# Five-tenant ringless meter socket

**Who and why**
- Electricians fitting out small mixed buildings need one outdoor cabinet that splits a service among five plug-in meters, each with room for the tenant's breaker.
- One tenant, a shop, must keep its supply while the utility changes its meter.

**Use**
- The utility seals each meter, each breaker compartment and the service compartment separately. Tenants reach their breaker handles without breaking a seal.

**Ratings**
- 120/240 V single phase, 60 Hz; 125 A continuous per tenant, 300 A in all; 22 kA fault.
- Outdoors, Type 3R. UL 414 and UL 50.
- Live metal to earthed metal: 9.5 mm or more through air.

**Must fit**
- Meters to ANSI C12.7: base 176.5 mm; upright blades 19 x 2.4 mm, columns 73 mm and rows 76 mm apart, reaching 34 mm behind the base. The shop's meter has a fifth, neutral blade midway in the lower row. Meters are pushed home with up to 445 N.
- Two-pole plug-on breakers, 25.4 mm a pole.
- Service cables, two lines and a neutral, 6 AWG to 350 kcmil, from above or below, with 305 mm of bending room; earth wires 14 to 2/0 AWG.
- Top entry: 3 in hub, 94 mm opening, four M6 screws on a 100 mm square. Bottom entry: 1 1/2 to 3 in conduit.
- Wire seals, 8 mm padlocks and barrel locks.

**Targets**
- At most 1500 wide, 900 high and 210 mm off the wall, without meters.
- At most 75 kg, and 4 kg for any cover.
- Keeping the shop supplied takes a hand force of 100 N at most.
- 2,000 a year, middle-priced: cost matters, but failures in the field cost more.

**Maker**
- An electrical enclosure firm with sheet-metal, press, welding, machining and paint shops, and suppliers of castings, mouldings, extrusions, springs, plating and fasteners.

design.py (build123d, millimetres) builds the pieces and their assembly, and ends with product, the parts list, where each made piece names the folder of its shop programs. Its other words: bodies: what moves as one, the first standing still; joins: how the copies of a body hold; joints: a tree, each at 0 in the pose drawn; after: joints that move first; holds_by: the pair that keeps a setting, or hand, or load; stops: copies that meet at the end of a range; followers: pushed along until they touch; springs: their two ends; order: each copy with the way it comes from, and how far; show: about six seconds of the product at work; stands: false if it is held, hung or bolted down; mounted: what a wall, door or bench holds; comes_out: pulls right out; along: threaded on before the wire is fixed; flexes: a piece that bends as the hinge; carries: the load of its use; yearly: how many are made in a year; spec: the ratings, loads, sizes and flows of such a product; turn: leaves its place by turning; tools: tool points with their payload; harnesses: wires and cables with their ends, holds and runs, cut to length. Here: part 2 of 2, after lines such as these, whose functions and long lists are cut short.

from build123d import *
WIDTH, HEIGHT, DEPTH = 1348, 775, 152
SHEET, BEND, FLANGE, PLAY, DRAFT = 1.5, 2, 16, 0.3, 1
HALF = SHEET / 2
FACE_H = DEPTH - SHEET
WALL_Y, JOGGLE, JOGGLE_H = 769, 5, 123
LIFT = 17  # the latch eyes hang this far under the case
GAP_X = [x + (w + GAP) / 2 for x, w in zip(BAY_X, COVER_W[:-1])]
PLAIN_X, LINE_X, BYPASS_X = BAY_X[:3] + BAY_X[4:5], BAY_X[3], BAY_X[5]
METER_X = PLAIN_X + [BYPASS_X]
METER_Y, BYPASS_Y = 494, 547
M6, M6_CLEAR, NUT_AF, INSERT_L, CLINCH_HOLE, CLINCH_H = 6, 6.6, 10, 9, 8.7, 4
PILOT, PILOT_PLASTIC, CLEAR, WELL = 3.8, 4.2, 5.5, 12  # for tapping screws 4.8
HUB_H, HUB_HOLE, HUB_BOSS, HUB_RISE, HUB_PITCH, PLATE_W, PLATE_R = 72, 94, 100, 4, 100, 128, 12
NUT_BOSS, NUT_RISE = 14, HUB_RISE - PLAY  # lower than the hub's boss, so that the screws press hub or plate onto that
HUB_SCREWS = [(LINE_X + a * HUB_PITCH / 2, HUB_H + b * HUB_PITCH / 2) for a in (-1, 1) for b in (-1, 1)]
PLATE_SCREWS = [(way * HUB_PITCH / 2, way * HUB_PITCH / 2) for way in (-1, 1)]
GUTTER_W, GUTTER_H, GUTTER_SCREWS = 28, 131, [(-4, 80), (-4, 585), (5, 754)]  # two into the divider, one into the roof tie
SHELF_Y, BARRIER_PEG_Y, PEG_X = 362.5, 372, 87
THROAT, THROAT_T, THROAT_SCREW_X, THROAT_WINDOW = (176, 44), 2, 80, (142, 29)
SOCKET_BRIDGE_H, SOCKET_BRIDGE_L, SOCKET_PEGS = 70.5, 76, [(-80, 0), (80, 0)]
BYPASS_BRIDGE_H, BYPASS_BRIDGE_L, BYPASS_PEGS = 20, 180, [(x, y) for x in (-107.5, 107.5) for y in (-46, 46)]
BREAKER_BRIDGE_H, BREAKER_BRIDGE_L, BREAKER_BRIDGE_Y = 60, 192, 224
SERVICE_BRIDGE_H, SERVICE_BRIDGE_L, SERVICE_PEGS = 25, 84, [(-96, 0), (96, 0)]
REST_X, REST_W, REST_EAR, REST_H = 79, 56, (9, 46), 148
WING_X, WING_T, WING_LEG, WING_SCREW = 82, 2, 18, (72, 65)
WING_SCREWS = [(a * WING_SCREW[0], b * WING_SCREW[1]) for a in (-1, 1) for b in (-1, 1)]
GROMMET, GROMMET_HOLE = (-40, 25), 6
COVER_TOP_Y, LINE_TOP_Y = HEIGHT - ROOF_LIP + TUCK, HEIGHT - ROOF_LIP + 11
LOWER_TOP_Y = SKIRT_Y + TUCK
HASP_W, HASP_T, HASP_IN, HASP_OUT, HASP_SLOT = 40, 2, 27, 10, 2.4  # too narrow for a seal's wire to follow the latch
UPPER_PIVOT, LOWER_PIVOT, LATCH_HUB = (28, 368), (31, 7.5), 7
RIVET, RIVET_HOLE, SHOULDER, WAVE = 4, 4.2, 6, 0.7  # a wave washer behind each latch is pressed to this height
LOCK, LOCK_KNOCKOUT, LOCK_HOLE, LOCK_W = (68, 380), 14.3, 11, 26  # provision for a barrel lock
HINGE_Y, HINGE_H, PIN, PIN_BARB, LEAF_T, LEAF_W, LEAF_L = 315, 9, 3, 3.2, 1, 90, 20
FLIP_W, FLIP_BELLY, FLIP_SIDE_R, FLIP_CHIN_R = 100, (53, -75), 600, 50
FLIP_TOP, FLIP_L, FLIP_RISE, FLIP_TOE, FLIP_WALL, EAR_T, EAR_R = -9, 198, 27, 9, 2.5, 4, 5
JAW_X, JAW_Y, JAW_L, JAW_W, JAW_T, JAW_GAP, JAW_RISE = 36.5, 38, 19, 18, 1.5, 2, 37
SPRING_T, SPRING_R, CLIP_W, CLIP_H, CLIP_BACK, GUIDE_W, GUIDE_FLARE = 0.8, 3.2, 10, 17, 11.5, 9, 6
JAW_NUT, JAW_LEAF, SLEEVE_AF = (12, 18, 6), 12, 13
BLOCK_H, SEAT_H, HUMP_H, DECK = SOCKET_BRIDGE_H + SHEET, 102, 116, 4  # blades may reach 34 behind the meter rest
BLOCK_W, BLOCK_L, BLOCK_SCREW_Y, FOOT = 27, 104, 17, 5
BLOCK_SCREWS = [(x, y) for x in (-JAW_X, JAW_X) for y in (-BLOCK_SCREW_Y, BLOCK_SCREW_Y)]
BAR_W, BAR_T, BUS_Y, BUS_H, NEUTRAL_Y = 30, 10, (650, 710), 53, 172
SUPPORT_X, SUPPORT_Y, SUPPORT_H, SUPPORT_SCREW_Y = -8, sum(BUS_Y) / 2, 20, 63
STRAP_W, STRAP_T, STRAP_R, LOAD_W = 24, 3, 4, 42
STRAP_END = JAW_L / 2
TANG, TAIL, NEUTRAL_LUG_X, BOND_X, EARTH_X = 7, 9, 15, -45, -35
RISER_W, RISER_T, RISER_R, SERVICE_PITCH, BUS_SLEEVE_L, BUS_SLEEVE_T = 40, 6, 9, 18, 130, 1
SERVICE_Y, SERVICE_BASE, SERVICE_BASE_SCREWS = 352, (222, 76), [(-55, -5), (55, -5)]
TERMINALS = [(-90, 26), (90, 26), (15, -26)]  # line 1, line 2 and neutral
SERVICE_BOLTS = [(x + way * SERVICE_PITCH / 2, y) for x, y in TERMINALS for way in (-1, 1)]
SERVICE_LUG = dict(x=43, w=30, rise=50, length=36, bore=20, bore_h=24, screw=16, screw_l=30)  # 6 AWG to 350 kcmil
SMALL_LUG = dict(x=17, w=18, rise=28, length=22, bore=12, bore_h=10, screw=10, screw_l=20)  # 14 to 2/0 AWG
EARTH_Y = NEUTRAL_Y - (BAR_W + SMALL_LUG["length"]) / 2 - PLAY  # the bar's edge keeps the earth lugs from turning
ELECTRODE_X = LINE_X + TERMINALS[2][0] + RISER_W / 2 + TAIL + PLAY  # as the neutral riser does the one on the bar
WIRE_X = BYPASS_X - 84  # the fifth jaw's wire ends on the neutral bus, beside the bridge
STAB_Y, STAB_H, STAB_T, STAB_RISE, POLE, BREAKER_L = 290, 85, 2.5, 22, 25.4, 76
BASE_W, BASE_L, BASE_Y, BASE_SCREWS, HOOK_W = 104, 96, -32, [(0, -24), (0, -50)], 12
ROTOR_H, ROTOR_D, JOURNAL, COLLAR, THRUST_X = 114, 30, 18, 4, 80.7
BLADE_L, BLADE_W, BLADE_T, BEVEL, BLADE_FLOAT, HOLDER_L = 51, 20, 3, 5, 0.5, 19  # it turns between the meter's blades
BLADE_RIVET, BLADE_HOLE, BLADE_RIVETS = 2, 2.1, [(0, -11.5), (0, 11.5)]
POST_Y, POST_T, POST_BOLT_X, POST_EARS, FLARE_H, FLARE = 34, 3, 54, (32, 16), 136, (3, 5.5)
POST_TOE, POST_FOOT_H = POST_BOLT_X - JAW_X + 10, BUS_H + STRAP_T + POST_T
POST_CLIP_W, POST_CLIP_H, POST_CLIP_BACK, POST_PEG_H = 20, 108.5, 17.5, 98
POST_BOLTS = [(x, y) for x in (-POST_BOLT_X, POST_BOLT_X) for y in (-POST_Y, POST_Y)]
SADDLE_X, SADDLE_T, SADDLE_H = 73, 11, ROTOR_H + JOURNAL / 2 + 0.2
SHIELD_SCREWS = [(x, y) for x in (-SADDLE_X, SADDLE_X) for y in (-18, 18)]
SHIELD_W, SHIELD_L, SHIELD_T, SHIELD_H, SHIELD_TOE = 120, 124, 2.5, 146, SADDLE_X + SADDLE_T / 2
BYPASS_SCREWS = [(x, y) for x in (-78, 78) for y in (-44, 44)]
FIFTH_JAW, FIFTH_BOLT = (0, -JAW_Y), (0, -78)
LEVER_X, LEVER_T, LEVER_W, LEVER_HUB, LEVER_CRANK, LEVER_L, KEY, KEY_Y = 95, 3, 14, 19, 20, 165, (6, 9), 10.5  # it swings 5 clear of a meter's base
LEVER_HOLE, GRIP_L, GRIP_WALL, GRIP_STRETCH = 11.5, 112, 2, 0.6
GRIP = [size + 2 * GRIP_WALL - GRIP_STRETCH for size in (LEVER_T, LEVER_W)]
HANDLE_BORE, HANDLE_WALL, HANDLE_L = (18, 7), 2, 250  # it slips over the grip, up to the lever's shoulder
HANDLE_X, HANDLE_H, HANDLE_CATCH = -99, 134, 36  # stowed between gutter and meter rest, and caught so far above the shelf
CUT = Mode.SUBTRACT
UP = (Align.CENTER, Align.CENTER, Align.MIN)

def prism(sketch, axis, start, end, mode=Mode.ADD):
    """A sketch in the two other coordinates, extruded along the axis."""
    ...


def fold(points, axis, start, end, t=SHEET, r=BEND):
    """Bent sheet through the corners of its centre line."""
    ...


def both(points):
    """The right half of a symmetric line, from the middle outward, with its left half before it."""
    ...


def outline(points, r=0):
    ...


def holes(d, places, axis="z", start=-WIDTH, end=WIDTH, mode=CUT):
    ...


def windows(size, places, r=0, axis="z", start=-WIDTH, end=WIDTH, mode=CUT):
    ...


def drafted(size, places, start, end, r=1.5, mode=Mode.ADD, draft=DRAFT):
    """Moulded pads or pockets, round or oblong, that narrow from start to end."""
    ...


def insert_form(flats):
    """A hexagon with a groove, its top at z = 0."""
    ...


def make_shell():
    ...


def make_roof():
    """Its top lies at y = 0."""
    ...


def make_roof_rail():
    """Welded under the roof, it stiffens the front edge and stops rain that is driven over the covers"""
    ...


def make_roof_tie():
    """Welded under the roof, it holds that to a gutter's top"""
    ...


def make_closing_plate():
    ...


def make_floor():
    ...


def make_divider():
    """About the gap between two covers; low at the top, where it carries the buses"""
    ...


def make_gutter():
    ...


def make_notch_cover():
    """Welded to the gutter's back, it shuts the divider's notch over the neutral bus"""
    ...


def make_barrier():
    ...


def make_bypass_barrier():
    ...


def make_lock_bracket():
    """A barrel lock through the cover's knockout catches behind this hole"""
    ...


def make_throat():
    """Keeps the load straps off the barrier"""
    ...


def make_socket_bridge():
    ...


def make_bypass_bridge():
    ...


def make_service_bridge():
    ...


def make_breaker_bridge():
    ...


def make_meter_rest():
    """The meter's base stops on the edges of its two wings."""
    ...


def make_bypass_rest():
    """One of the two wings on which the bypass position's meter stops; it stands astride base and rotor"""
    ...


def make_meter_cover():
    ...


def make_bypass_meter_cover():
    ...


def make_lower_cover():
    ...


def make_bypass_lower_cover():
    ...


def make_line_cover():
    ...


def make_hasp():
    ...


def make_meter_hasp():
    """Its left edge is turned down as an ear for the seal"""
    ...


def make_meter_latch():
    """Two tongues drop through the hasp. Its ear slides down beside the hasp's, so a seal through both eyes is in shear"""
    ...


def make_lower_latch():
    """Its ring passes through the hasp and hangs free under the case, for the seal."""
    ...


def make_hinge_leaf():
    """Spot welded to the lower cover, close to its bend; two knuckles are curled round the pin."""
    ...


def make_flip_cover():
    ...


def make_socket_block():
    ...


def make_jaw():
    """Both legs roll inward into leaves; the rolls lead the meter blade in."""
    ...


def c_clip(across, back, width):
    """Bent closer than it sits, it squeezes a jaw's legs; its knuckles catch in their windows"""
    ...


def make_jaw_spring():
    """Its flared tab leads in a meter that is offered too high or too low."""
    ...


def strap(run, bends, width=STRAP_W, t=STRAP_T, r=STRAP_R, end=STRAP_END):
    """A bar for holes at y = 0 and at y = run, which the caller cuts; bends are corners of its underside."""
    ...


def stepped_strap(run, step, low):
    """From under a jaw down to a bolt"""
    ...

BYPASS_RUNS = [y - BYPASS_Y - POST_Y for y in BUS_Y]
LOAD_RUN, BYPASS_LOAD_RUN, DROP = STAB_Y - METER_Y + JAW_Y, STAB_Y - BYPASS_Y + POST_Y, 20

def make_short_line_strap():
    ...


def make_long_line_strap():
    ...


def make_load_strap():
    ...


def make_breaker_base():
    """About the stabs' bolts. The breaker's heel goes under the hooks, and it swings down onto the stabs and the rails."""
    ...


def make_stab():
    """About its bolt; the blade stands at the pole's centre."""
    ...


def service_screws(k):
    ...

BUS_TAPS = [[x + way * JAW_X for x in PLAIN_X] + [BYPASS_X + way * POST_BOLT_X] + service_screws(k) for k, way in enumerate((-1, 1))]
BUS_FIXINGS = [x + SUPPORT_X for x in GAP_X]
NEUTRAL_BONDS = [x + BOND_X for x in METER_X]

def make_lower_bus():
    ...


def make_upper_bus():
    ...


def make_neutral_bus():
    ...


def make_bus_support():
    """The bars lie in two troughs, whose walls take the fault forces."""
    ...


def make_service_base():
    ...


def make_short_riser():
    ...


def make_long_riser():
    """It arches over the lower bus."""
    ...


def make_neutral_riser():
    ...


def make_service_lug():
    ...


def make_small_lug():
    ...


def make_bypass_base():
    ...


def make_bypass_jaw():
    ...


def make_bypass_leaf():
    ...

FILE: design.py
def make_bypass_spring():
    """It squeezes both leaves with about 75 N over the meter blade, and with about 95 N over the bypass blade."""
    with BuildPart() as clip:
        c_clip(JAW_GAP + 2 * POST_T, POST_CLIP_BACK, POST_CLIP_W)
    return clip.part


def blade_section():
    """Drawn bar; its bevelled edges wedge a jaw's leaves apart. Both ends get contact grease at assembly."""
    x, y = BLADE_T / 2, BLADE_W / 2
    return [(0, -y), (x, BEVEL - y), (x, y - BEVEL), (0, y), (-x, y - BEVEL), (-x, BEVEL - y)]


def make_bypass_blade():
    """About the rotor's axis, open. It floats in its slot, between two rivets, and so finds its own contacts."""
    with BuildPart() as blade:
        prism(outline(blade_section()), "z", -BLADE_L / 2, BLADE_L / 2)
        holes(BLADE_HOLE, BLADE_RIVETS, "x")
    return blade.part


def make_rotor():
    """A shaft along x with a slot for each blade; the lever drives it by two keys. Solid polyester, as ribbed nylon would wind up"""
    poles = [(-JAW_X, 0), (JAW_X, 0)]
    with BuildPart() as rotor:
        drafted((COLLAR, 40), [(x, 0) for x in (-THRUST_X, THRUST_X, LEVER_X - COLLAR / 2)], 0, ROTOR_D / 2 + 1, 1, draft=DRAFT / 2)
        holes(ROTOR_D, [(0, 0)], "x", mode=Mode.INTERSECT)
        drafted((BLADE_T + 4 * COLLAR, BLADE_W + 2 * COLLAR), poles, 0, HOLDER_L / 2, draft=DRAFT / 2)
        drafted((2 * (LEVER_T - PLAY), KEY[0]), [(LEVER_X, -KEY_Y), (LEVER_X, KEY_Y)], 0, KEY[1] / 2, 0.5, draft=DRAFT / 2)
        mirror(about=Plane.XY)
        holes(JOURNAL, [(0, 0)], "x", -THRUST_X, LEVER_X - 1, Mode.ADD)
        for way in (-1, 1):
            drafted((BLADE_T + BLADE_FLOAT, BLADE_W + BLADE_FLOAT), poles, way * HOLDER_L / 2, 0, 0.5, CUT, DRAFT / 2)
        holes(PILOT_PLASTIC, [(0, 0)], "x", LEVER_X - LEVER_HOLE)
    return rotor.part


def make_lever():
    """About the rotor's axis. Raised, it stands in the cover's way."""
    inner, outer = LEVER_CRANK - LEVER_W / 2, LEVER_CRANK + LEVER_W / 2
    with BuildPart() as lever:
        with BuildSketch(Plane.YZ):
            add(outline([(8, 12), (-26, outer), (-LEVER_L, outer), (-LEVER_L, inner), (-38, inner), (-8, -12)], 3))
            Circle(LEVER_HUB)
        extrude(amount=LEVER_T)
        holes(CLEAR, [(0, 0)], "x")
        windows([size + 0.2 for size in KEY], [(-KEY_Y, 0), (KEY_Y, 0)], axis="x")
    return lever.part


def make_lever_grip():
    """A soft sleeve, stretched over the lever."""
    with BuildPart() as grip:
        windows(GRIP, [(0, 0)], GRIP_WALL, start=0, end=GRIP_L, mode=Mode.ADD)
        windows([size - 2 * GRIP_WALL for size in GRIP], [(0, 0)])
    return grip.part


def make_handle():
    """An insulating tube, slipped over the lever's grip to lengthen it; stowed upright in the bay."""
    with BuildPart() as handle:
        windows([size + 2 * HANDLE_WALL for size in HANDLE_BORE], [(0, 0)], 3, start=0, end=HANDLE_L, mode=Mode.ADD)
        windows(HANDLE_BORE, [(0, 0)], 1)
        windows((LEVER_W + 1, 9), [(0, HANDLE_CATCH - SPRING_T - 0.9)], 0.5, "y", 0, HANDLE_BORE[1])  # the spring's knuckle catches in this
    return handle.part


def make_handle_spring():
    """A tongue on the bypass barrier; it bears on the front of the stowed handle's bore and snaps into the window in its back."""
    foot, reach = SPRING_T / 2, (HANDLE_BORE[1] - SPRING_T) / 2
    with BuildPart() as tongue:
        fold([(foot, HANDLE_H - 22), (foot, HANDLE_H + reach), (10, HANDLE_H + reach), (HANDLE_CATCH, HANDLE_H - reach - 1.5), (HANDLE_CATCH + 10, HANDLE_H)],
             "x", -LEVER_W / 2, LEVER_W / 2, SPRING_T, SPRING_R)
    return tongue.part


def make_shield():
    """Clear, over the live parts; its slots lead the meter's blades in, and its feet cap the rotor's bearings."""
    slots = [(x, y) for x in (-JAW_X, JAW_X) for y in (-JAW_Y, JAW_Y)] + [(0, -JAW_Y)]
    top, foot = SHIELD_H - SHIELD_T / 2, SADDLE_H + SHIELD_T / 2
    with BuildPart() as shield:
        fold(both([(SHIELD_W / 2, top), (SHIELD_W / 2 + 3, foot), (SHIELD_TOE, foot)]), "y", -SHIELD_L / 2, SHIELD_L / 2, SHIELD_T, 1.5)
        prism(outline(both([(SHIELD_L / 2, SADDLE_H), (SHIELD_L / 2 - 2, SHIELD_H)])), "x", -WIDTH, WIDTH, Mode.INTERSECT)
        drafted((11, 27), slots, SHIELD_H, REST_H - 0.5, 2)
        drafted((6, 22), slots, REST_H, SHIELD_H - SHIELD_T, 1.5, CUT, 10)
        holes(CLEAR, SHIELD_SCREWS)
    return shield.part


def make_bypass_short_strap():
    with BuildPart() as bar:
        windows((STRAP_W, BYPASS_RUNS[0] + 2 * STRAP_END), [(0, BYPASS_RUNS[0] / 2)], 2, start=BUS_H, end=BUS_H + STRAP_T, mode=Mode.ADD)
        holes(M6_CLEAR, [(0, 0), (0, BYPASS_RUNS[0])])
    return bar.part


def make_bypass_long_strap():
    """It arches over the lower bus"""
    run, arch = BYPASS_RUNS[1], BUS_H + 20
    with BuildPart() as bar:
        strap(run, [(DROP, BUS_H), (DROP, arch), (run - DROP, arch), (run - DROP, BUS_H)])
        holes(M6_CLEAR, [(0, 0), (0, run)])
    return bar.part


def make_bypass_load_strap():
    """Runs aslant from a right-hand jaw to its stab; end for end it serves the left"""
    run, aside, half = BYPASS_LOAD_RUN, JAW_X - POST_BOLT_X, STRAP_W / 2
    middle = [(0, STRAP_END), (0, -20), (aside / 2, run / 2 + 30), (aside / 2, run / 2 - 30), (aside, run + 20), (aside, run - STRAP_END)]
    with BuildPart() as bar:
        strap(run, [(run / 2 + 12, BUS_H), (run / 2 - 12, STAB_H)], 3 * STRAP_W)
        prism(outline([(x + half, y) for x, y in middle] + [(x - half, y) for x, y in reversed(middle)]), "z", 0, DEPTH, Mode.INTERSECT)
        holes(M6_CLEAR, [(0, 0), (aside, run)])
    return bar.part


def make_neutral_strap():
    return stepped_strap(FIFTH_BOLT[1] + JAW_Y, FIFTH_BOLT[1] + JAW_Y + DROP, BUS_H)


# Bought parts

def make_sems(length):
    """Hexagon screw M6 with a captive conical washer, pressed flat."""
    with BuildPart() as screw:
        Cylinder(7, 1.5, align=UP)
        with BuildSketch(Plane.XY.offset(1.5)):
            RegularPolygon(NUT_AF / 2, 6, major_radius=False)
        extrude(amount=4)
        holes(M6, [(0, 0)], "z", -length, 0, Mode.ADD)
    return screw.part


def make_tapping(length):
    with BuildPart() as screw:
        with BuildSketch(Plane.XZ):
            Polygon((0, -length), (0.5, -length), (2.4, 3.8 - length), (2.4, 0), (4.55, 0), (4.55, 2.3), (3, 4), (0, 4), align=None)
        revolve()
        for size in ((4.6, 1), (1, 4.6)):
            windows(size, [(0, 0)], start=2)
    return screw.part


def make_insert(flats, bore):
    with BuildPart() as insert:
        add(insert_form(flats))
        holes(bore, [(0, 0)])
    return insert.part


def make_washer(d, bore, t):
    with BuildPart() as washer:
        Cylinder(d / 2, t, align=UP)
        holes(bore, [(0, 0)])
    return washer.part


def make_grommet():
    """Its groove lies from z = 0 down."""
    with BuildPart() as grommet:
        for d, start, end in ((GROMMET_HOLE, -SHEET, 0), (9, 0, 1.5), (9, -SHEET - 1.5, -SHEET)):
            holes(d, [(0, 0)], "z", start, end, Mode.ADD)
        holes(4, [(0, 0)])
    return grommet.part


def make_bus_sleeve():
    """Shrunk onto each bus where the cables from the hub pass it"""
    with BuildPart() as sleeve:
        windows((BAR_W + 2 * BUS_SLEEVE_T, BAR_T + 2 * BUS_SLEEVE_T), [(0, 0)], BUS_SLEEVE_T, "x", -BUS_SLEEVE_L / 2, BUS_SLEEVE_L / 2, Mode.ADD)
        windows((BAR_W, BAR_T), [(0, 0)], axis="x")
    return sleeve.part


def make_jaw_nut():
    """A rectangular nut, which the jaw's legs keep from turning."""
    with BuildPart() as nut:
        Box(*JAW_NUT, align=UP)
        holes(M6, [(0, 0)])
    return nut.part


def make_clinch_nut():
    with BuildPart() as nut:
        holes(11, [(0, 0)], "z", 0, CLINCH_H, Mode.ADD)
        holes(CLINCH_HOLE, [(0, 0)], "z", -0.9, 0, Mode.ADD)
        holes(M6, [(0, 0)])
    return nut.part


def make_set_screw(size):
    d = size["screw"]
    with BuildPart() as screw:
        holes(d, [(0, 0)], "z", -size["screw_l"], 0, Mode.ADD)
        chamfer(screw.edges().group_by(Axis.Z)[0], 0.6)
        with BuildSketch():
            RegularPolygon(d / 4, 6, major_radius=False)
        extrude(amount=-0.4 * d, mode=CUT)
    return screw.part


def make_rivet(d, grip):
    rim, rise = 0.875 * d, 0.6 * d
    with BuildPart() as rivet:
        with BuildSketch(Plane.XZ):
            with BuildLine():
                TangentArc((0, rise), (rim, 0), tangent=(1, 0))
                Polyline((rim, 0), (d / 2, 0), (d / 2, -grip), (rim, -grip))
                TangentArc((0, -grip - rise), (rim, -grip), tangent=(1, 0))
                Line((0, rise), (0, -grip - rise))
            make_face()
        revolve()
    return rivet.part


def make_latch_rivet():
    """A semi-tubular rivet as set, on the cover's face; the latch turns on its shoulder."""
    neck, shank, shoulder, roll = SHEET + WAVE, RIVET_HOLE / 2, SHOULDER / 2, 0.75 * RIVET
    with BuildPart() as rivet:
        with BuildSketch(Plane.XZ):
            with BuildLine():
                TangentArc((0, neck + 1.7), (4.5, neck + 0.5), tangent=(1, 0))
                Polyline((4.5, neck + 0.5), (4.5, neck), (shoulder, neck), (shoulder, 0), (shank, 0), (shank, -SHEET),
                         (roll, -SHEET), (roll, -SHEET - 1), (1.4, -SHEET - 1), (1.4, -1), (0, -1), (0, neck + 1.7))
            make_face()
        revolve()
    return rivet.part


def make_hinge_pin():
    with BuildPart() as pin:
        Cylinder(PIN / 2, FLIP_W, align=UP)
        chamfer(pin.edges().filter_by(GeomType.CIRCLE), 0.3)
        holes(PIN_BARB, [(0, 0)], "z", FLIP_W - EAR_T, FLIP_W - 1, Mode.ADD)
    return pin.part


# Places

def spot(x, y, h):
    """A point of the case in the product's frame."""
    return [x, FACE_H - h, y + LIFT]


def at(x=0, y=0, h=0, turn=0):
    return Pos(*spot(x, y, h)) * Rot(90, 0, 0) * Rot(0, 0, turn)


def level(x, y, h):
    """For pieces that lie flat, with their z upward."""
    return Pos(*spot(x, y, h))


OVER = Rot(180, 0, 0)
COLUMNS = [x + dx for x in PLAIN_X for dx in (-JAW_X, JAW_X)]
JAWS = [at(x, METER_Y + dy, SEAT_H + STRAP_T, turn) for x in COLUMNS for dy, turn in ((JAW_Y, 0), (-JAW_Y, 180))] + [at(BYPASS_X, BYPASS_Y - JAW_Y, SEAT_H + STRAP_T, 180)]
POSTS = [at(BYPASS_X + dx, BYPASS_Y + dy, 0, turn) for dx, turn in ((-JAW_X, 180), (JAW_X, 0)) for dy in (-POST_Y, POST_Y)]
POST_CLIPS = [at(BYPASS_X + dx, BYPASS_Y + dy, POST_CLIP_H, turn) for dx in (-JAW_X, JAW_X) for dy, turn in ((-POST_Y, 180), (POST_Y, 0))]
STABS = [at(x + dx, STAB_Y, STAB_H + STRAP_T, turn) for x in METER_X for dx, turn in ((-JAW_X, 180), (JAW_X, 0))]
NEUTRAL_H = BREAKER_BRIDGE_H + BAR_T
RISERS = [at(LINE_X + x, SERVICE_Y + y) for x, y in TERMINALS]
SERVICE_LUGS = [place * Rot(0, 0, turn) * Pos(-SERVICE_PITCH / 2, 0, BUS_H + RISER_T) for place, turn in zip(RISERS, (0, 180, 180))]
RISER_SCREWS = [at(x, y, h + RISER_T) for k, (y, h) in enumerate(zip((*BUS_Y, NEUTRAL_Y), (BUS_H, BUS_H, NEUTRAL_H))) for x in service_screws(k)]
NEUTRAL_LUGS = [at(x + NEUTRAL_LUG_X, NEUTRAL_Y, NEUTRAL_H) for x in METER_X]
EARTH_LUGS = [at(x + EARTH_X, EARTH_Y, BREAKER_BRIDGE_H, 180) for x in METER_X] + [at(ELECTRODE_X, NEUTRAL_Y, NEUTRAL_H)]
BRIDGE_NUTS = [at(x + dx, y, BREAKER_BRIDGE_H) for x in METER_X for dx, y in ((BOND_X, NEUTRAL_Y), (EARTH_X, EARTH_Y))]
PIVOTS = [(x + UPPER_PIVOT[0], UPPER_PIVOT[1]) for x in METER_X] + [(x + LOWER_PIVOT[0], LOWER_PIVOT[1]) for x in METER_X + [LINE_X]]
BYPASS, ROTOR, SERVICE = at(BYPASS_X, BYPASS_Y), at(BYPASS_X, BYPASS_Y, ROTOR_H), at(LINE_X, SERVICE_Y)
THROAT_H = STAB_H + STRAP_T / 2

if __name__ == "__main__":
    divider, gutter, shelf, throat, hasp = make_divider(), make_gutter(), make_barrier(), make_throat(), make_hasp()
    socket_bridge, breaker_bridge, rest, bracket = make_socket_bridge(), make_breaker_bridge(), make_meter_rest(), make_lock_bracket()
    upper, lower, meter_latch, lower_latch = make_meter_cover(), make_lower_cover(), make_meter_latch(), make_lower_latch()
    leaf, flip, pin = make_hinge_leaf(), make_flip_cover(), make_hinge_pin()
    block, jaw, clip, base, stab = make_socket_block(), make_jaw(), make_jaw_spring(), make_breaker_base(), make_stab()
    short_strap, long_strap, load_strap = make_short_line_strap(), make_long_line_strap(), make_load_strap()
    support, service_lug, small_lug = make_bus_support(), make_service_lug(), make_small_lug()
    post, post_leaf, spring, blade, slant = make_bypass_jaw(), make_bypass_leaf(), make_bypass_spring(), make_bypass_blade(), make_bypass_load_strap()
    short_sems, sems, long_sems, service_sems = make_sems(10), make_sems(16), make_sems(20), make_sems(25)
    short_tapping, tapping, long_tapping = make_tapping(9.5), make_tapping(13), make_tapping(22)
    large_set, small_set = make_set_screw(SERVICE_LUG), make_set_screw(SMALL_LUG)
    latch_rivet, blade_rivet, washer, wave_washer = make_latch_rivet(), make_rivet(BLADE_RIVET, BLADE_T), make_washer(10, 5.3, 1), make_washer(12, 6.4, 0.5)
    jaw_nut, clinch_nut, insert, jaw_sleeve = make_jaw_nut(), make_clinch_nut(), make_insert(NUT_AF, M6), make_insert(SLEEVE_AF, M6_CLEAR)
    meter_hasp, notch_cover, tie, wing, bus_sleeve = make_meter_hasp(), make_notch_cover(), make_roof_tie(), make_bypass_rest(), make_bus_sleeve()
    assembly = Compound(children=[
        at() * make_shell(),  # Shell-1
        at(0, HEIGHT) * make_roof(),  # Roof-1
        at() * make_floor(),  # Floor-1
        at() * make_roof_rail(),  # Roof rail-1
        *[at(x) * tie for x in GAP_X],  # Roof tie
        *[level(x, HEIGHT + NUT_RISE - SHEET, h) * OVER * clinch_nut for x, h in HUB_SCREWS],  # Hub nut
        level(LINE_X, HEIGHT, HUB_H) * make_closing_plate(),  # Closing plate-1
        *[level(LINE_X, HEIGHT + HUB_RISE + SHEET, HUB_H) * Pos(x, y) * short_sems for x, y in PLATE_SCREWS],  # Plate screw
        *[at(x) * divider for x in GAP_X],  # Divider
        *[at(x) * gutter for x in GAP_X],  # Gutter
        *[at(x, NEUTRAL_Y) * notch_cover for x in GAP_X],  # Notch cover
        *[at(x + dx, y, GUTTER_H + SHEET) * washer for x in GAP_X for dx, y in GUTTER_SCREWS],  # Gutter washer
        *[at(x + dx, y, GUTTER_H + SHEET + 1) * short_tapping for x in GAP_X for dx, y in GUTTER_SCREWS],  # Gutter screw
        *[at(x, SHELF_Y) * shelf for x in PLAIN_X],  # Barrier
        at(BYPASS_X, SHELF_Y) * make_bypass_barrier(),  # Bypass barrier-1
        level(BYPASS_X + GROMMET[0], SHELF_Y, GROMMET[1]) * make_grommet(),  # Grommet-1
        *[at(x + LOCK[0], SHELF_Y) * bracket for x in METER_X],  # Lock bracket
        at(BYPASS_X + HANDLE_X, SHELF_Y) * make_handle_spring(),  # Handle spring-1
        *[level(x, SHELF_Y, THROAT_H) * throat for x in METER_X],  # Throat
        *[level(x + dx, SHELF_Y + THROAT_T, THROAT_H) * short_tapping for x in METER_X for dx in (-THROAT_SCREW_X, THROAT_SCREW_X)],  # Throat screw
        *[at(x, METER_Y) * socket_bridge for x in PLAIN_X],  # Socket bridge
        BYPASS * make_bypass_bridge(),  # Bypass bridge-1
        SERVICE * make_service_bridge(),  # Service bridge-1
        *[at(x, BREAKER_BRIDGE_Y) * breaker_bridge for x in METER_X],  # Breaker bridge
        *[place * Pos(0, 0, -SHEET) * OVER * clinch_nut for place in BRIDGE_NUTS],  # Bridge nut
        *[level(x, SHELF_Y, FACE_H) * meter_hasp for x in METER_X],  # Meter hasp
        *[level(x, -HASP_T, FACE_H) * hasp for x in METER_X + [LINE_X]],  # Hasp

        *[at(x, 0, FACE_H) * upper for x in PLAIN_X],  # Meter cover
        at(BYPASS_X, 0, FACE_H) * make_bypass_meter_cover(),  # Bypass meter cover-1
        *[at(x, 0, FACE_H) * lower for x in PLAIN_X],  # Lower cover
        at(BYPASS_X, 0, FACE_H) * make_bypass_lower_cover(),  # Bypass lower cover-1
        at(LINE_X, 0, FACE_H) * make_line_cover(),  # Line cover-1
        *[at(x, y, FACE_H + WAVE) * meter_latch for x, y in PIVOTS[:5]],  # Meter latch
        *[at(x, y, FACE_H + WAVE) * lower_latch for x, y in PIVOTS[5:]],  # Lower latch
        *[at(x, y, FACE_H) * latch_rivet for x, y in PIVOTS],  # Latch rivet
        *[at(x, y, FACE_H) * wave_washer for x, y in PIVOTS],  # Latch washer
        *[at(x, HINGE_Y, FACE_H) * leaf for x in METER_X],  # Hinge leaf
        *[at(x, HINGE_Y, FACE_H) * flip for x in METER_X],  # Flip cover
        *[at(x - FLIP_W / 2, HINGE_Y, FACE_H + HINGE_H) * Rot(0, 90, 0) * pin for x in METER_X],  # Hinge pin

        *[at(x, METER_Y, SOCKET_BRIDGE_H) * rest for x in PLAIN_X],  # Meter rest
        *[at(x, METER_Y, BLOCK_H) * block for x in COLUMNS],  # Socket block
        *[at(x + dx, METER_Y + dy, BLOCK_H + FOOT) * tapping for x in PLAIN_X for dx, dy in BLOCK_SCREWS],  # Block screw
        *[place * jaw for place in JAWS],  # Jaw
        *[place * Pos(0, 0, CLIP_H) * clip for place in JAWS],  # Jaw spring
        *[place * Pos(0, 0, JAW_T) * jaw_nut for place in JAWS],  # Jaw nut
        *[place * Pos(0, 0, -STRAP_T) * jaw_sleeve for place in JAWS],  # Jaw sleeve
        *[place * Pos(0, 0, -STRAP_T - INSERT_L) * OVER * long_sems for place in JAWS],  # Jaw screw
        *[at(x, METER_Y + JAW_Y) * short_strap for x in COLUMNS[::2]],  # Short line strap
        *[at(x, METER_Y + JAW_Y) * long_strap for x in COLUMNS[1::2]],  # Long line strap
        *[at(x, METER_Y - JAW_Y) * load_strap for x in COLUMNS],  # Load strap

        *[at(x, STAB_Y, BREAKER_BRIDGE_H) * base for x in METER_X],  # Breaker base
        *[at(x + dx, STAB_Y + dy, BREAKER_BRIDGE_H + FOOT) * tapping for x in METER_X for dx, dy in BASE_SCREWS],  # Base screw
        *[place * stab for place in STABS],  # Stab
        *[place * Pos(0, 0, STAB_T) * sems for place in STABS],  # Stab screw
        *[place * Pos(0, 0, -STRAP_T) * insert for place in STABS],  # Stab insert

        *[at(x, SUPPORT_Y, SUPPORT_H) * support for x in BUS_FIXINGS],  # Bus support
        *[at(x, SUPPORT_Y + dy, SUPPORT_H + FOOT) * tapping for x in BUS_FIXINGS for dy in (-SUPPORT_SCREW_Y, SUPPORT_SCREW_Y)],  # Support screw
        at(0, BUS_Y[0], BUS_H - BAR_T) * make_lower_bus(),  # Lower bus-1
        at(0, BUS_Y[1], BUS_H - BAR_T) * make_upper_bus(),  # Upper bus-1
        *[at(LINE_X, y, BUS_H - BAR_T / 2) * bus_sleeve for y in BUS_Y],  # Bus sleeve
        *[at(x, y, BUS_H) * long_tapping for x in BUS_FIXINGS for y in BUS_Y],  # Bus screw
        at(0, NEUTRAL_Y, BREAKER_BRIDGE_H) * make_neutral_bus(),  # Neutral bus-1
        *[at(x, NEUTRAL_Y, NEUTRAL_H) * sems for x in NEUTRAL_BONDS],  # Bonding screw
        *[at(x, y, BUS_H + STRAP_T) * sems for taps, y in zip(BUS_TAPS, BUS_Y) for x in taps[:5]],  # Strap screw
        SERVICE * Pos(0, 0, SERVICE_BRIDGE_H) * make_service_base(),  # Service base-1
        *[SERVICE * Pos(x, y, SERVICE_BRIDGE_H + FOOT) * tapping for x, y in SERVICE_BASE_SCREWS],  # Service base screw
        *[SERVICE * Pos(x, y, BUS_H) * insert for x, y in SERVICE_BOLTS],  # Service insert
        RISERS[0] * make_short_riser(),  # Short riser-1
        RISERS[1] * make_long_riser(),  # Long riser-1
        RISERS[2] * make_neutral_riser(),  # Neutral riser-1
        *[place * sems for place in RISER_SCREWS],  # Riser screw
        *[SERVICE * Pos(x, y, BUS_H + RISER_T + TANG) * service_sems for x, y in SERVICE_BOLTS],  # Service screw
        *[place * service_lug for place in SERVICE_LUGS],  # Service lug
        *[place * service_lug for place in NEUTRAL_LUGS],  # Neutral lug
        *[place * small_lug for place in EARTH_LUGS],  # Earth lug
        *[place * Pos(x, 0, TANG) * sems for place in NEUTRAL_LUGS for x in (0, SERVICE_PITCH)],  # Lug screw
        *[place * Pos(0, 0, TANG) * sems for place in EARTH_LUGS],  # Earth screw
        *[place * Pos(SERVICE_LUG["x"], 0, SERVICE_LUG["rise"]) * large_set for place in SERVICE_LUGS + NEUTRAL_LUGS],  # Service set screw
        *[place * Pos(SMALL_LUG["x"], 0, SMALL_LUG["rise"]) * small_set for place in EARTH_LUGS],  # Small set screw

        BYPASS * make_bypass_base(),  # Bypass base-1
        *[BYPASS * Pos(x, y, BYPASS_BRIDGE_H + FOOT) * tapping for x, y in BYPASS_SCREWS],  # Bypass base screw
        *[place * post for place in POSTS],  # Bypass jaw
        *[place * post_leaf for place in POSTS],  # Bypass leaf
        *[place * spring for place in POST_CLIPS],  # Bypass spring
        *[BYPASS * Pos(x, y, BUS_H + STRAP_T + 2 * POST_T) * long_sems for x, y in POST_BOLTS],  # Bypass jaw screw
        *[BYPASS * Pos(x, y, BUS_H) * insert for x, y in POST_BOLTS + [FIFTH_BOLT]],  # Bypass insert
        BYPASS * Pos(-POST_BOLT_X, POST_Y) * make_bypass_short_strap(),  # Bypass short strap-1
        BYPASS * Pos(POST_BOLT_X, POST_Y) * make_bypass_long_strap(),  # Bypass long strap-1
        at(BYPASS_X - JAW_X, STAB_Y, BUS_H + STAB_H + STRAP_T) * OVER * slant,  # Bypass load strap-1
        BYPASS * Pos(POST_BOLT_X, -POST_Y) * slant,  # Bypass load strap-2
        BYPASS * Pos(FIFTH_JAW) * make_neutral_strap(),  # Neutral strap-1
        BYPASS * Pos(*FIFTH_BOLT, BUS_H + STRAP_T) * short_sems,  # Neutral strap screw-1
        at(WIRE_X, NEUTRAL_Y, NEUTRAL_H) * short_sems,  # Neutral wire screw-1
        ROTOR * make_rotor(),  # Rotor-1
        *[ROTOR * Pos(x, 0) * blade for x in (-JAW_X, JAW_X)],  # Bypass blade
        *[ROTOR * Pos(x + BLADE_T / 2, y, h) * Rot(0, 90, 0) * blade_rivet for x in (-JAW_X, JAW_X) for y, h in BLADE_RIVETS],  # Blade rivet
        ROTOR * Pos(LEVER_X, 0) * make_lever(),  # Lever-1
        ROTOR * Pos(LEVER_X + LEVER_T, 0) * Rot(0, 90, 0) * tapping,  # Lever screw-1
        ROTOR * Pos(LEVER_X + LEVER_T / 2, GRIP_L - LEVER_L, LEVER_CRANK) * Rot(90, 0, 0) * make_lever_grip(),  # Lever grip-1
        level(BYPASS_X + HANDLE_X, SHELF_Y + SPRING_T, HANDLE_H) * make_handle(),  # Handle-1
        BYPASS * make_shield(),  # Shield-1
        *[BYPASS * Pos(x, y, SADDLE_H + SHIELD_T) * tapping for x, y in SHIELD_SCREWS],  # Shield screw
        *[BYPASS * Rot(0, 0, turn) * wing for turn in (180, 0)],  # Bypass rest
        *[BYPASS * Pos(x, y, BYPASS_BRIDGE_H + WING_T) * short_tapping for x, y in WING_SCREWS],  # Rest screw
    ])


def copies(name, last, first=1):
    return [f"{name}-{k}" for k in range(first, last + 1)]


def pair(name, k):
    return copies(name, 2 * k, 2 * k - 1)


def made(material, finish, *names):
    return {name: {"folder": name.lower().replace(" ", "_"), "material": material, "finish": finish} for name in names}


def bought(what, *names, **more):
    return {name: {"bought": what, **more} for name in names}


def thread(male, end):
    return {"male": male, "d": M6, "pitch": 1, "from": [0, 0, 0], "to": [0, 0, end]}


def sems_screws(length, *names):
    return bought(f"hexagon SEMS screw M6x{length} with conical washer, 8.8, zinc plated", *names, finish="zinc steel", material="steel", grams=round(4 + length / 5), threads=[thread(True, -length)])


def put(names, way=(0, -1, 0), travel=200):
    return {"put": [names] if isinstance(names, str) else names, "from": list(way), "travel": travel}


BEHIND, ABOVE, BELOW, RIGHT = (0, 1, 0), (0, 0, 1), (0, 0, -1), (1, 0, 0)
OUT = [0, -200, 0]
STEEL, GREY = "galvanised steel DX51D", "#b9bbbc paint"
BARRIERS = copies("Barrier", 4) + ["Bypass barrier-1"]
BRIDGES = copies("Socket bridge", 4) + ["Bypass bridge-1", "Service bridge-1"] + copies("Breaker bridge", 5)
WALLS = ["Shell-1"] + copies("Divider", 5) + ["Shell-1"]
UPPERS, LOWERS = copies("Meter cover", 4) + ["Bypass meter cover-1"], copies("Lower cover", 4) + ["Bypass lower cover-1"]
COVERS, LATCHES = UPPERS + LOWERS + ["Line cover-1"], copies("Meter latch", 5) + copies("Lower latch", 6)
HASPS = copies("Meter hasp", 5) + copies("Hasp", 6)
COVER_JOINTS = [f"{kind}_cover{k}" for kind in ("meter", "lower") for k in range(1, 6)] + ["line_cover"]
COVER_TOPS = [spot(x, y, FACE_H - SHEET) for xs, y in ((METER_X, COVER_TOP_Y), (METER_X, LOWER_TOP_Y), ([LINE_X], LINE_TOP_Y)) for x in xs]
LATCH_OPEN, FLIP_OPEN, THROW = [34] * 4 + [70] * 7, 135, 90
COVER_SWING, COVER_FREE, COVER_AWAY = [8] * 5 + [6] * 6, 12, 380  # off the hasp, from under the lip, clear of the socket
LATCH_END = [34] * 4 + [194] + [284] * 6
LEAVES = [(f"{name}-{k}", side, place) for k, place in enumerate(POSTS, 1) for name, side in (("Bypass jaw", 1), ("Bypass leaf", -1))]
KNUCKLES = [list((place * Pos(side * (JAW_GAP / 2 + POST_T), 0, POST_CLIP_H + POST_CLIP_W / 2)).position) for _, side, place in LEAVES]

pieces = {
    **made(STEEL, GREY, "Shell", "Roof", "Floor", "Closing plate", "Divider", "Gutter", "Barrier", "Bypass barrier", "Socket bridge", "Bypass bridge",
           "Breaker bridge", "Meter cover", "Bypass meter cover", "Lower cover", "Bypass lower cover", "Line cover", "Hinge leaf", "Lock bracket",
           "Roof rail", "Roof tie", "Notch cover", "Service bridge"),
    **made(STEEL, "zinc steel", "Meter rest", "Bypass rest"),
    **made("stainless steel 304", "stainless steel", "Hasp", "Meter hasp"),
    **made("stainless steel 304", "#505050 stainless steel", "Meter latch", "Lower latch"),
    **made("stainless spring steel 301", "stainless steel", "Jaw spring", "Bypass spring", "Handle spring"),
    **made("copper ETP", "tin", "Jaw", "Stab", "Bypass jaw", "Bypass leaf", "Bypass blade"),
    **made("aluminium 1350", "tin", "Short line strap", "Long line strap", "Load strap", "Bypass short strap", "Bypass long strap", "Bypass load strap", "Neutral strap",
           "Short riser", "Long riser", "Neutral riser"),
    **made("aluminium 6101-T6", "tin", "Lower bus", "Upper bus", "Neutral bus"),
    **made("aluminium 6061-T6", "tin", "Service lug", "Neutral lug", "Earth lug"),
    **made("mild steel S235", "zinc steel", "Lever"),
    **made("BMC", "#c23a34 plastic", "Socket block", "Bypass base", "Bus support", "Service base"),
    **made("BMC", "black plastic", "Breaker base", "Rotor"),
    **made("ASA", "#b9bbbc plastic", "Flip cover"),
    **made("PC V0", "black plastic", "Throat"),
    **made("PC V0", "clear", "Shield"),
    **made("TPE", "#d0202a plastic", "Lever grip"),
    **made("PC V0", "#d0202a plastic", "Handle"),
    **sems_screws(25, "Service screw"),
    **sems_screws(20, "Jaw screw", "Bypass jaw screw"),
    **sems_screws(16, "Stab screw", "Bonding screw", "Strap screw", "Riser screw", "Lug screw", "Earth screw"),
    **sems_screws(10, "Plate screw", "Neutral strap screw", "Neutral wire screw"),
    **bought("NYLON M5", "Gutter washer"),
    **bought("TAPPING 4.8x9.5", "Gutter screw", "Throat screw", "Rest screw"),
    **bought("TAPPING 4.8x13", "Block screw", "Base screw", "Support screw", "Bypass base screw", "Service base screw", "Lever screw", "Shield screw"),
    **bought("TAPPING 4.8x22", "Bus screw"),
    **bought("moulded-in hexagon insert M6 x 9, open, tinned brass", "Stab insert", "Bypass insert", "Service insert", finish="tin", material="brass", grams=4, threads=[thread(False, -INSERT_L)]),
    **bought("moulded-in hexagon compression limiter 13 x 6.6 x 9, tinned brass", "Jaw sleeve", finish="tin", material="brass", grams=8),
    **bought("heat-shrink busbar sleeve 30/15, 1 kV, 130 long", "Bus sleeve", finish="black rubber", material="rubber EPDM", grams=12),
    **bought("rubber grommet for a 6 mm hole, 6 x 4, 1.5 mm panel", "Grommet", finish="black rubber", material="rubber", grams=0.23, flexible=True),
    **bought("DIN137 M6", "Latch washer", finish="stainless steel", material="stainless spring steel 301"),
    **bought("rectangular nut M6, 18 x 12 x 6, zinc plated", "Jaw nut", finish="zinc steel", material="steel", grams=9, threads=[thread(False, JAW_NUT[2])]),
    **bought("CLINCH M6", "Hub nut", "Bridge nut"),
    **bought("ISO4026 M16x30", "Service set screw", finish="zinc steel"),  # zinc flake, 8 um
    **bought("ISO4026 M10x20", "Small set screw", finish="zinc steel"),  # zinc flake, 8 um
    **bought("stainless semi-tubular shoulder rivet 4, shoulder 6 x 2.2, grip 1.5", "Latch rivet", material="stainless steel 304", finish="stainless steel", grams=1.5, set=True),
    **bought("RIVET 2x3", "Blade rivet"),
    **bought("stainless hinge pin 3 x 100 for plastics, one end barbed", "Hinge pin", material="stainless steel 304", finish="stainless steel", grams=5.6),
}
pieces["Jaw spring"]["flexible"] = pieces["Bypass spring"]["flexible"] = True
pieces["Neutral lug"]["folder"], pieces["Earth lug"]["folder"] = "service_lug", "small_lug"


def bridge_steps(bridge, nuts):
    return [{"group": bridge, "steps": [{"put": [bridge]}, put(nuts, BEHIND)]}, put(f"@{bridge}")]


def jaw_steps(k, way):
    """A jaw is screwed to its seat from behind; nut and spring slide in from its open end."""
    return [put(f"Jaw-{k}"), put(f"Jaw nut-{k}", way, 20), put(f"Jaw screw-{k}", BEHIND), put(f"Jaw spring-{k}", way, 25)]


def pole_steps(k):
    """A block with its jaws and straps is built aside, poked through the throat aslant and swung onto its bridge."""
    line = f"{'Short' if k % 2 else 'Long'} line strap-{(k + 1) // 2}"
    return [{"group": f"pole {k}", "steps": [{"put": pair("Jaw sleeve", k)}, put(f"Socket block-{k}"), put([line, f"Load strap-{k}"]), *jaw_steps(2 * k - 1, ABOVE), *jaw_steps(2 * k, BELOW)]},
            {"put": [f"@pole {k}"], "turn": {"at": spot(0, SHELF_Y + THROAT_T / 2, THROAT_H), "axis": [1, 0, 0], "angle": 16}, "path": [[0, -28.7, 100], OUT]}]


def post_steps(k):
    """The jaw is set on a dummy meter before its screw is drawn tight."""
    return [{"group": f"post {k}", "steps": [{"put": [f"Bypass leaf-{k}"]}, put(f"Bypass jaw-{k}", (-1 if k < 3 else 1, 0, 0), 40),
                                             put(f"Bypass spring-{k}", BELOW if k % 2 else ABOVE, 30)]}, put(f"@post {k}")]


def bus_steps(k, bar):
    return [{"group": bar, "steps": [{"put": [bar]}, put(f"Bus sleeve-{k}", RIGHT, WIDTH / 2)]}, put(f"@{bar}")]


def gutter_steps(k):
    """Its top goes up behind the roof's lip, and it swings down onto the divider."""
    return [{"group": f"gutter {k}", "steps": [{"put": [f"Gutter-{k}"]}, put(f"Notch cover-{k}", BEHIND)]},
            {"put": [f"@gutter {k}"], "turn": {"at": spot(0, WALL_Y, GUTTER_H), "axis": [-1, 0, 0], "angle": 7}, "path": [[0, 0, -14], OUT]}]


def cover_steps(k):
    """A cover is pushed up under the lip above it and swung onto its hasp; a lower one gets its flip cover first."""
    cover, steps = COVERS[k - 1], []
    if cover in LOWERS:
        steps = [{"group": f"cover {k}", "steps": [{"put": [cover]}, put(f"Hinge leaf-{k - 5}"), put(f"Flip cover-{k - 5}"), put(f"Hinge pin-{k - 5}", RIGHT)]}]
    return [*steps, {"put": [f"@cover {k}" if steps else cover], "turn": {"at": COVER_TOPS[k - 1], "axis": [-1, 0, 0], "angle": COVER_SWING[k - 1]}, "path": [[0, -COVER_FREE / 10, -COVER_FREE], OUT]},
            put(f"Latch washer-{k}"), {**put(LATCHES[k - 1]), "turn": {"at": spot(*PIVOTS[k - 1], FACE_H), "axis": [0, 1, 0], "angle": LATCH_OPEN[k - 1]}}, put(f"Latch rivet-{k}")]


product = {
    "name": "Five-position ringless meter socket",
    "yearly": 2000,
    "pieces": pieces,
    "stands": False,
    "mounted": ["Shell-1"],
    "bodies": {
        "case": ["Shell-1"],
        **{f"cover {k}": [cover, f"Latch rivet-{k}", f"Latch washer-{k}"] + [f"Hinge leaf-{k - 5}"] * (cover in LOWERS) for k, cover in enumerate(COVERS, 1)},
        **{f"latch {k}": [latch] for k, latch in enumerate(LATCHES, 1)},
        **{f"flip {k}": [f"Flip cover-{k}", f"Hinge pin-{k}"] for k in range(1, 6)},
        **{f"leaf {n}": [name] for n, (name, _, _) in enumerate(LEAVES, 1)},
        "rotor": ["Rotor-1", *copies("Bypass blade", 2), *copies("Blade rivet", 4), "Lever-1", "Lever screw-1", "Lever grip-1"],  # the blades float in it
    },
    "joins": [  # all welds are spot welds
        *[[name, "Shell-1", "weld"] for name in ["Roof-1", "Floor-1", *BRIDGES, *BARRIERS, *copies("Divider", 5)]],
        *[[name, wall, "weld"] for name, bay in zip(BARRIERS, (0, 1, 2, 4, 5)) for wall in WALLS[bay:bay + 2] if wall != "Shell-1"],
        *[[name, "Floor-1", "weld"] for name in copies("Divider", 5)],
        *[[name, "Roof-1", "weld"] for name in ["Roof rail-1", *copies("Roof tie", 5)]],
        *[[f"Notch cover-{k}", f"Gutter-{k}", "weld"] for k in range(1, 6)],
        *[[hasp, on, "weld"] for hasp, on in zip(HASPS, BARRIERS + ["Floor-1"] * 6)],
        *[[bracket, on, "weld"] for bracket, on in zip(copies("Lock bracket", 5), BARRIERS)],
        *[[leaf, cover, "weld"] for leaf, cover in zip(copies("Hinge leaf", 5), LOWERS)],
        *[[nut, f"Breaker bridge-{k}", "press"] for k in range(1, 6) for nut in pair("Bridge nut", k)],
        *[[rivet, cover, "stake"] for rivet, cover in zip(copies("Latch rivet", 11), COVERS)],
        *[[nut, "Roof-1", "press"] for nut in copies("Hub nut", 4)],
        *[[f"Hinge pin-{k}", f"Flip cover-{k}", "press"] for k in range(1, 6)],
        *[[f"Jaw spring-{k}", f"Jaw-{k}", "snap"] for k in range(1, 18)],
        *[[insert, f"Breaker base-{k}", "overmould"] for k in range(1, 6) for insert in pair("Stab insert", k)],
        *[[insert, "Bypass base-1", "overmould"] for insert in copies("Bypass insert", 5) + ["Jaw sleeve-17"]],
        *[[insert, "Service base-1", "overmould"] for insert in copies("Service insert", 6)],
        *[[sleeve, f"Socket block-{k}", "overmould"] for k in range(1, 9) for sleeve in pair("Jaw sleeve", k)],
        ["Bus sleeve-1", "Lower bus-1", "press"], ["Bus sleeve-2", "Upper bus-1", "press"],  # shrunk on
        ["Lever grip-1", "Lever-1", "press"],
        ["Handle spring-1", "Bypass barrier-1", "weld"], ["Handle-1", "Handle spring-1", "snap"],  # pulled off by hand
    ],

    "joints": [
        # A cover has no guide: it hangs on its hasp, and is swung out, lowered and taken away by hand.
        *[{"name": name, "type": "turn-slide", "on": "case", "moves": f"cover {k}", "at": top, "axis": [0, -0.1, -1], "about": [-1, 0, 0],
           "range": {"turn": [0, COVER_SWING[k - 1]], "slide": [0, COVER_AWAY if k <= 5 else COVER_FREE]}, "comes_out": True, "holds_by": "hand",
           "after": {f"latch{k}": LATCH_OPEN[k - 1], f"{name}.turn": COVER_SWING[k - 1]}} for k, (name, top) in enumerate(zip(COVER_JOINTS, COVER_TOPS), 1)],
        *[{"name": f"latch{k}", "type": "hinge", "on": f"cover {k}", "moves": f"latch {k}", "at": spot(x, y, FACE_H), "axis": [0, 1, 0],
           "range": [0, LATCH_END[k - 1]], "holds_by": [f"Latch washer-{k}", LATCHES[k - 1]]} for k, (x, y) in enumerate(PIVOTS, 1)],
        *[{"name": f"flip{k}", "type": "hinge", "on": f"cover {k + 5}", "moves": f"flip {k}", "at": spot(x, HINGE_Y, FACE_H + HINGE_H), "axis": [-1, 0, 0],
           "range": [0, FLIP_OPEN], "holds_by": "hand"} for k, x in enumerate(METER_X, 1)],
        {"name": "bypass", "type": "hinge", "on": "case", "moves": "rotor", "at": spot(BYPASS_X, BYPASS_Y, ROTOR_H), "axis": [-1, 0, 0], "range": [0, THROW],
         "after": {"latch5": LATCH_OPEN[4], "meter_cover5.turn": COVER_SWING[4], "meter_cover5.slide": COVER_AWAY}, "holds_by": ["Bypass leaf-1", "Bypass blade-1"]},
        *[{"name": f"leaf{n}", "type": "hinge", "on": "case", "moves": f"leaf {n}", "flexes": name, "at": list((place * Pos(POST_TOE, 0, POST_FOOT_H)).position),
           "axis": list(place.y_axis.direction * side), "range": [0, 0.8]} for n, (name, side, place) in enumerate(LEAVES, 1)],
    ],
    "stops": [
        *[{"joint": f"latch{k}", "at": 0, "between": [latch, HASPS[k - 1]]} for k, latch in enumerate(LATCHES, 1)],
        *[{"joint": f"flip{k}", "at": 0, "between": [f"Flip cover-{k}", cover]} for k, cover in enumerate(LOWERS, 1)],
        *[{"joint": "bypass", "at": angle, "between": [name, "Bypass base-1"]} for angle, name in ((0, "Lever grip-1"), (THROW, "Lever-1"))],
    ],
    "followers": [{"joint": f"leaf{n}", "between": [name, f"Bypass blade-{(n + 3) // 4}"], "toward": -1} for n, (name, _, _) in enumerate(LEAVES, 1)],
    "springs": [{"copy": f"Bypass spring-{k}", "from": [f"leaf {2 * k - 1}", KNUCKLES[2 * k - 2]], "to": [f"leaf {2 * k}", KNUCKLES[2 * k - 1]]} for k in range(1, 5)],
    "harnesses": [{
        "name": "Fifth jaw", "after": "Neutral bus-1",
        "ends": {"jaw": {"on": "Neutral strap-1", "by": "ring M6", "at": spot(BYPASS_X, BYPASS_Y + FIFTH_BOLT[1], BUS_H + STRAP_T), "out": list(BELOW)},
                 "bus": {"on": "Neutral bus-1", "by": "ring M6", "at": spot(WIRE_X, NEUTRAL_Y, NEUTRAL_H), "out": list(ABOVE), "fitted_in_place": True}},
        "holds": {"grommet": {"by": "Grommet-1", "at": spot(BYPASS_X + GROMMET[0], SHELF_Y - HALF, GROMMET[1]), "along": list(BELOW)}},
        "runs": [{"via": ["jaw", 112, "grommet", 215, spot(WIRE_X, 325, 66), spot(WIRE_X, 250, 66), "bus"], "dressed": True}],
        "wires": [["N", "jaw.1", "bus.1", "AWG12 600 V white", 0.1]],
    }],
    "order": [
        {"put": ["Shell-1"]}, put(BRIDGES[:6]),
        *[step for k in range(1, 6) for step in bridge_steps(f"Breaker bridge-{k}", pair("Bridge nut", k))],
        *[{"put": [name], "path": [[0, -2, 0], [aside, 0, 0], OUT]} for name, aside in ((BARRIERS[0], 8), (BARRIERS[4], -8))], put(BARRIERS[1:4]),
        put(copies("Divider", 5)), put("Floor-1", BELOW), put(HASPS + copies("Lock bracket", 5) + ["Handle spring-1"]),
        {"group": "roof", "steps": [{"put": ["Roof-1"]}, put(copies("Hub nut", 4), BELOW), put(["Roof rail-1", *copies("Roof tie", 5)], BELOW)]}, put("@roof", ABOVE),  # then the welded case is powder coated
        {"put": copies("Throat", 5), "path": [[0, 0, 35], OUT]}, {"put": copies("Throat screw", 10), "path": [[0, 0, 45], OUT]},
        {"put": ["Grommet-1"], "path": [[0, 0, 20], OUT]}, {"put": copies("Bus support", 5), "path": [[0, -10, 0], [0, 0, -4.5], OUT]}, put(copies("Support screw", 10)),
        *bus_steps(1, "Lower bus-1"), *bus_steps(2, "Upper bus-1"), put(copies("Bus screw", 10)),
        put(copies("Meter rest", 4)), *[step for k in range(1, 9) for step in pole_steps(k)], put(copies("Block screw", 16)),
        {"put": copies("Bypass load strap", 2), "path": [[0, 0, 90], OUT]},
        {"group": "bypass base", "steps": [{"put": copies("Bypass insert", 5) + ["Jaw sleeve-17"]}, put("Bypass base-1"), put("Neutral strap-1"), *jaw_steps(17, BELOW)]},
        {"put": ["@bypass base"], "path": [[0, 0, 31.5], OUT]}, put(copies("Bypass base screw", 4)),
        put(["Bypass short strap-1", "Bypass long strap-1"]), put(copies("Strap screw", 10)),
        *[step for k in range(1, 5) for step in post_steps(k)], put(copies("Bypass jaw screw", 4)),
        {"group": "rotor", "steps": [{"put": ["Rotor-1"]}, put(copies("Bypass blade", 2)), put(copies("Blade rivet", 4), RIGHT, 20),
                                     put("Lever-1", RIGHT), put("Lever screw-1", RIGHT), put("Lever grip-1", BELOW)]},
        put("@rotor"), put(copies("Bypass rest", 2)), put(copies("Rest screw", 4)), put("Shield-1"), put(copies("Shield screw", 4)),
        *[step for k in range(1, 6) for step in ({"group": f"base {k}", "steps": [{"put": pair("Stab insert", k)}, put(f"Breaker base-{k}")]},
                                                 {"put": [f"@base {k}"], "path": [[0, 0, -30], OUT]})],
        put(copies("Base screw", 10)), put(copies("Stab", 10)), put(copies("Stab screw", 10)),
        put("Neutral bus-1"), put(copies("Bonding screw", 5) + ["Neutral strap screw-1", "Neutral wire screw-1"]),
        {"group": "service base", "steps": [{"put": copies("Service insert", 6)}, put("Service base-1")]}, put("@service base"), put(copies("Service base screw", 2)),
        put(["Short riser-1", "Long riser-1", "Neutral riser-1"]), put(copies("Riser screw", 6)),
        put(copies("Service lug", 3) + copies("Neutral lug", 5)), put(copies("Service screw", 6) + copies("Lug screw", 10)),
        put(copies("Earth lug", 6)), put(copies("Earth screw", 6)), put(copies("Service set screw", 8) + copies("Small set screw", 6)),
        *[step for k in range(1, 6) for step in gutter_steps(k)], put(copies("Gutter washer", 15)), put(copies("Gutter screw", 15)),
        {"put": ["Handle-1"], "path": [[0, 0, 50], OUT]},
        *[step for k in range(11, 0, -1) for step in cover_steps(k)],
        put("Closing plate-1", ABOVE), put(copies("Plate screw", 2), ABOVE),
    ],
    "show": [
        {"move": {"flip1": 110, "flip2": 110, "latch5": LATCH_OPEN[4]}, "seconds": 1},
        {"move": {"meter_cover5.turn": COVER_SWING[4]}, "seconds": 0.4},
        {"move": {"meter_cover5.slide": COVER_AWAY}, "seconds": 0.9},
        {"move": {"bypass": THROW}, "seconds": 1},
        {"move": {"bypass": 0}, "seconds": 0.8},
        {"move": {"meter_cover5.slide": 0}, "seconds": 0.8},
        {"move": {"meter_cover5.turn": 0}, "seconds": 0.4},
        {"move": {"flip1": 0, "flip2": 0, "latch5": 0}, "seconds": 0.8},
    ],
    "carries": [{"on": on, "newtons": 445, "way": [0, 1, 0]} for on in (copies("Jaw", 4), copies("Bypass rest", 2))],  # a meter is pushed home with 100 lbf at most
    "spec": {
        "volts": 240, "amps": 125, "hz": 60, "ka": 22, "watts_lost": 70, "cooling": "AN", "grams": 64000,  # the fault rating is with 22 kA breakers
        "mates": [["Jaw-1", "socket meter"], ["Bypass jaw-1", "socket meter"], ["Stab-1", "plug-on breaker"], ["Earth lug-1", "lug M6"],
                  ["Service lug-1", "lug M6"], ["Roof-1", "holes 100"], ["Shell-1", "holes 1286"]],
        # What is swapped is the utility's meter, pulled by its own glass once the seal is cut and this cover is off
        "swap": {"pull": [0, -1, 0], "grip": "Meter cover-1", "release": "latch", "live": True, "tools": False},
    },
}
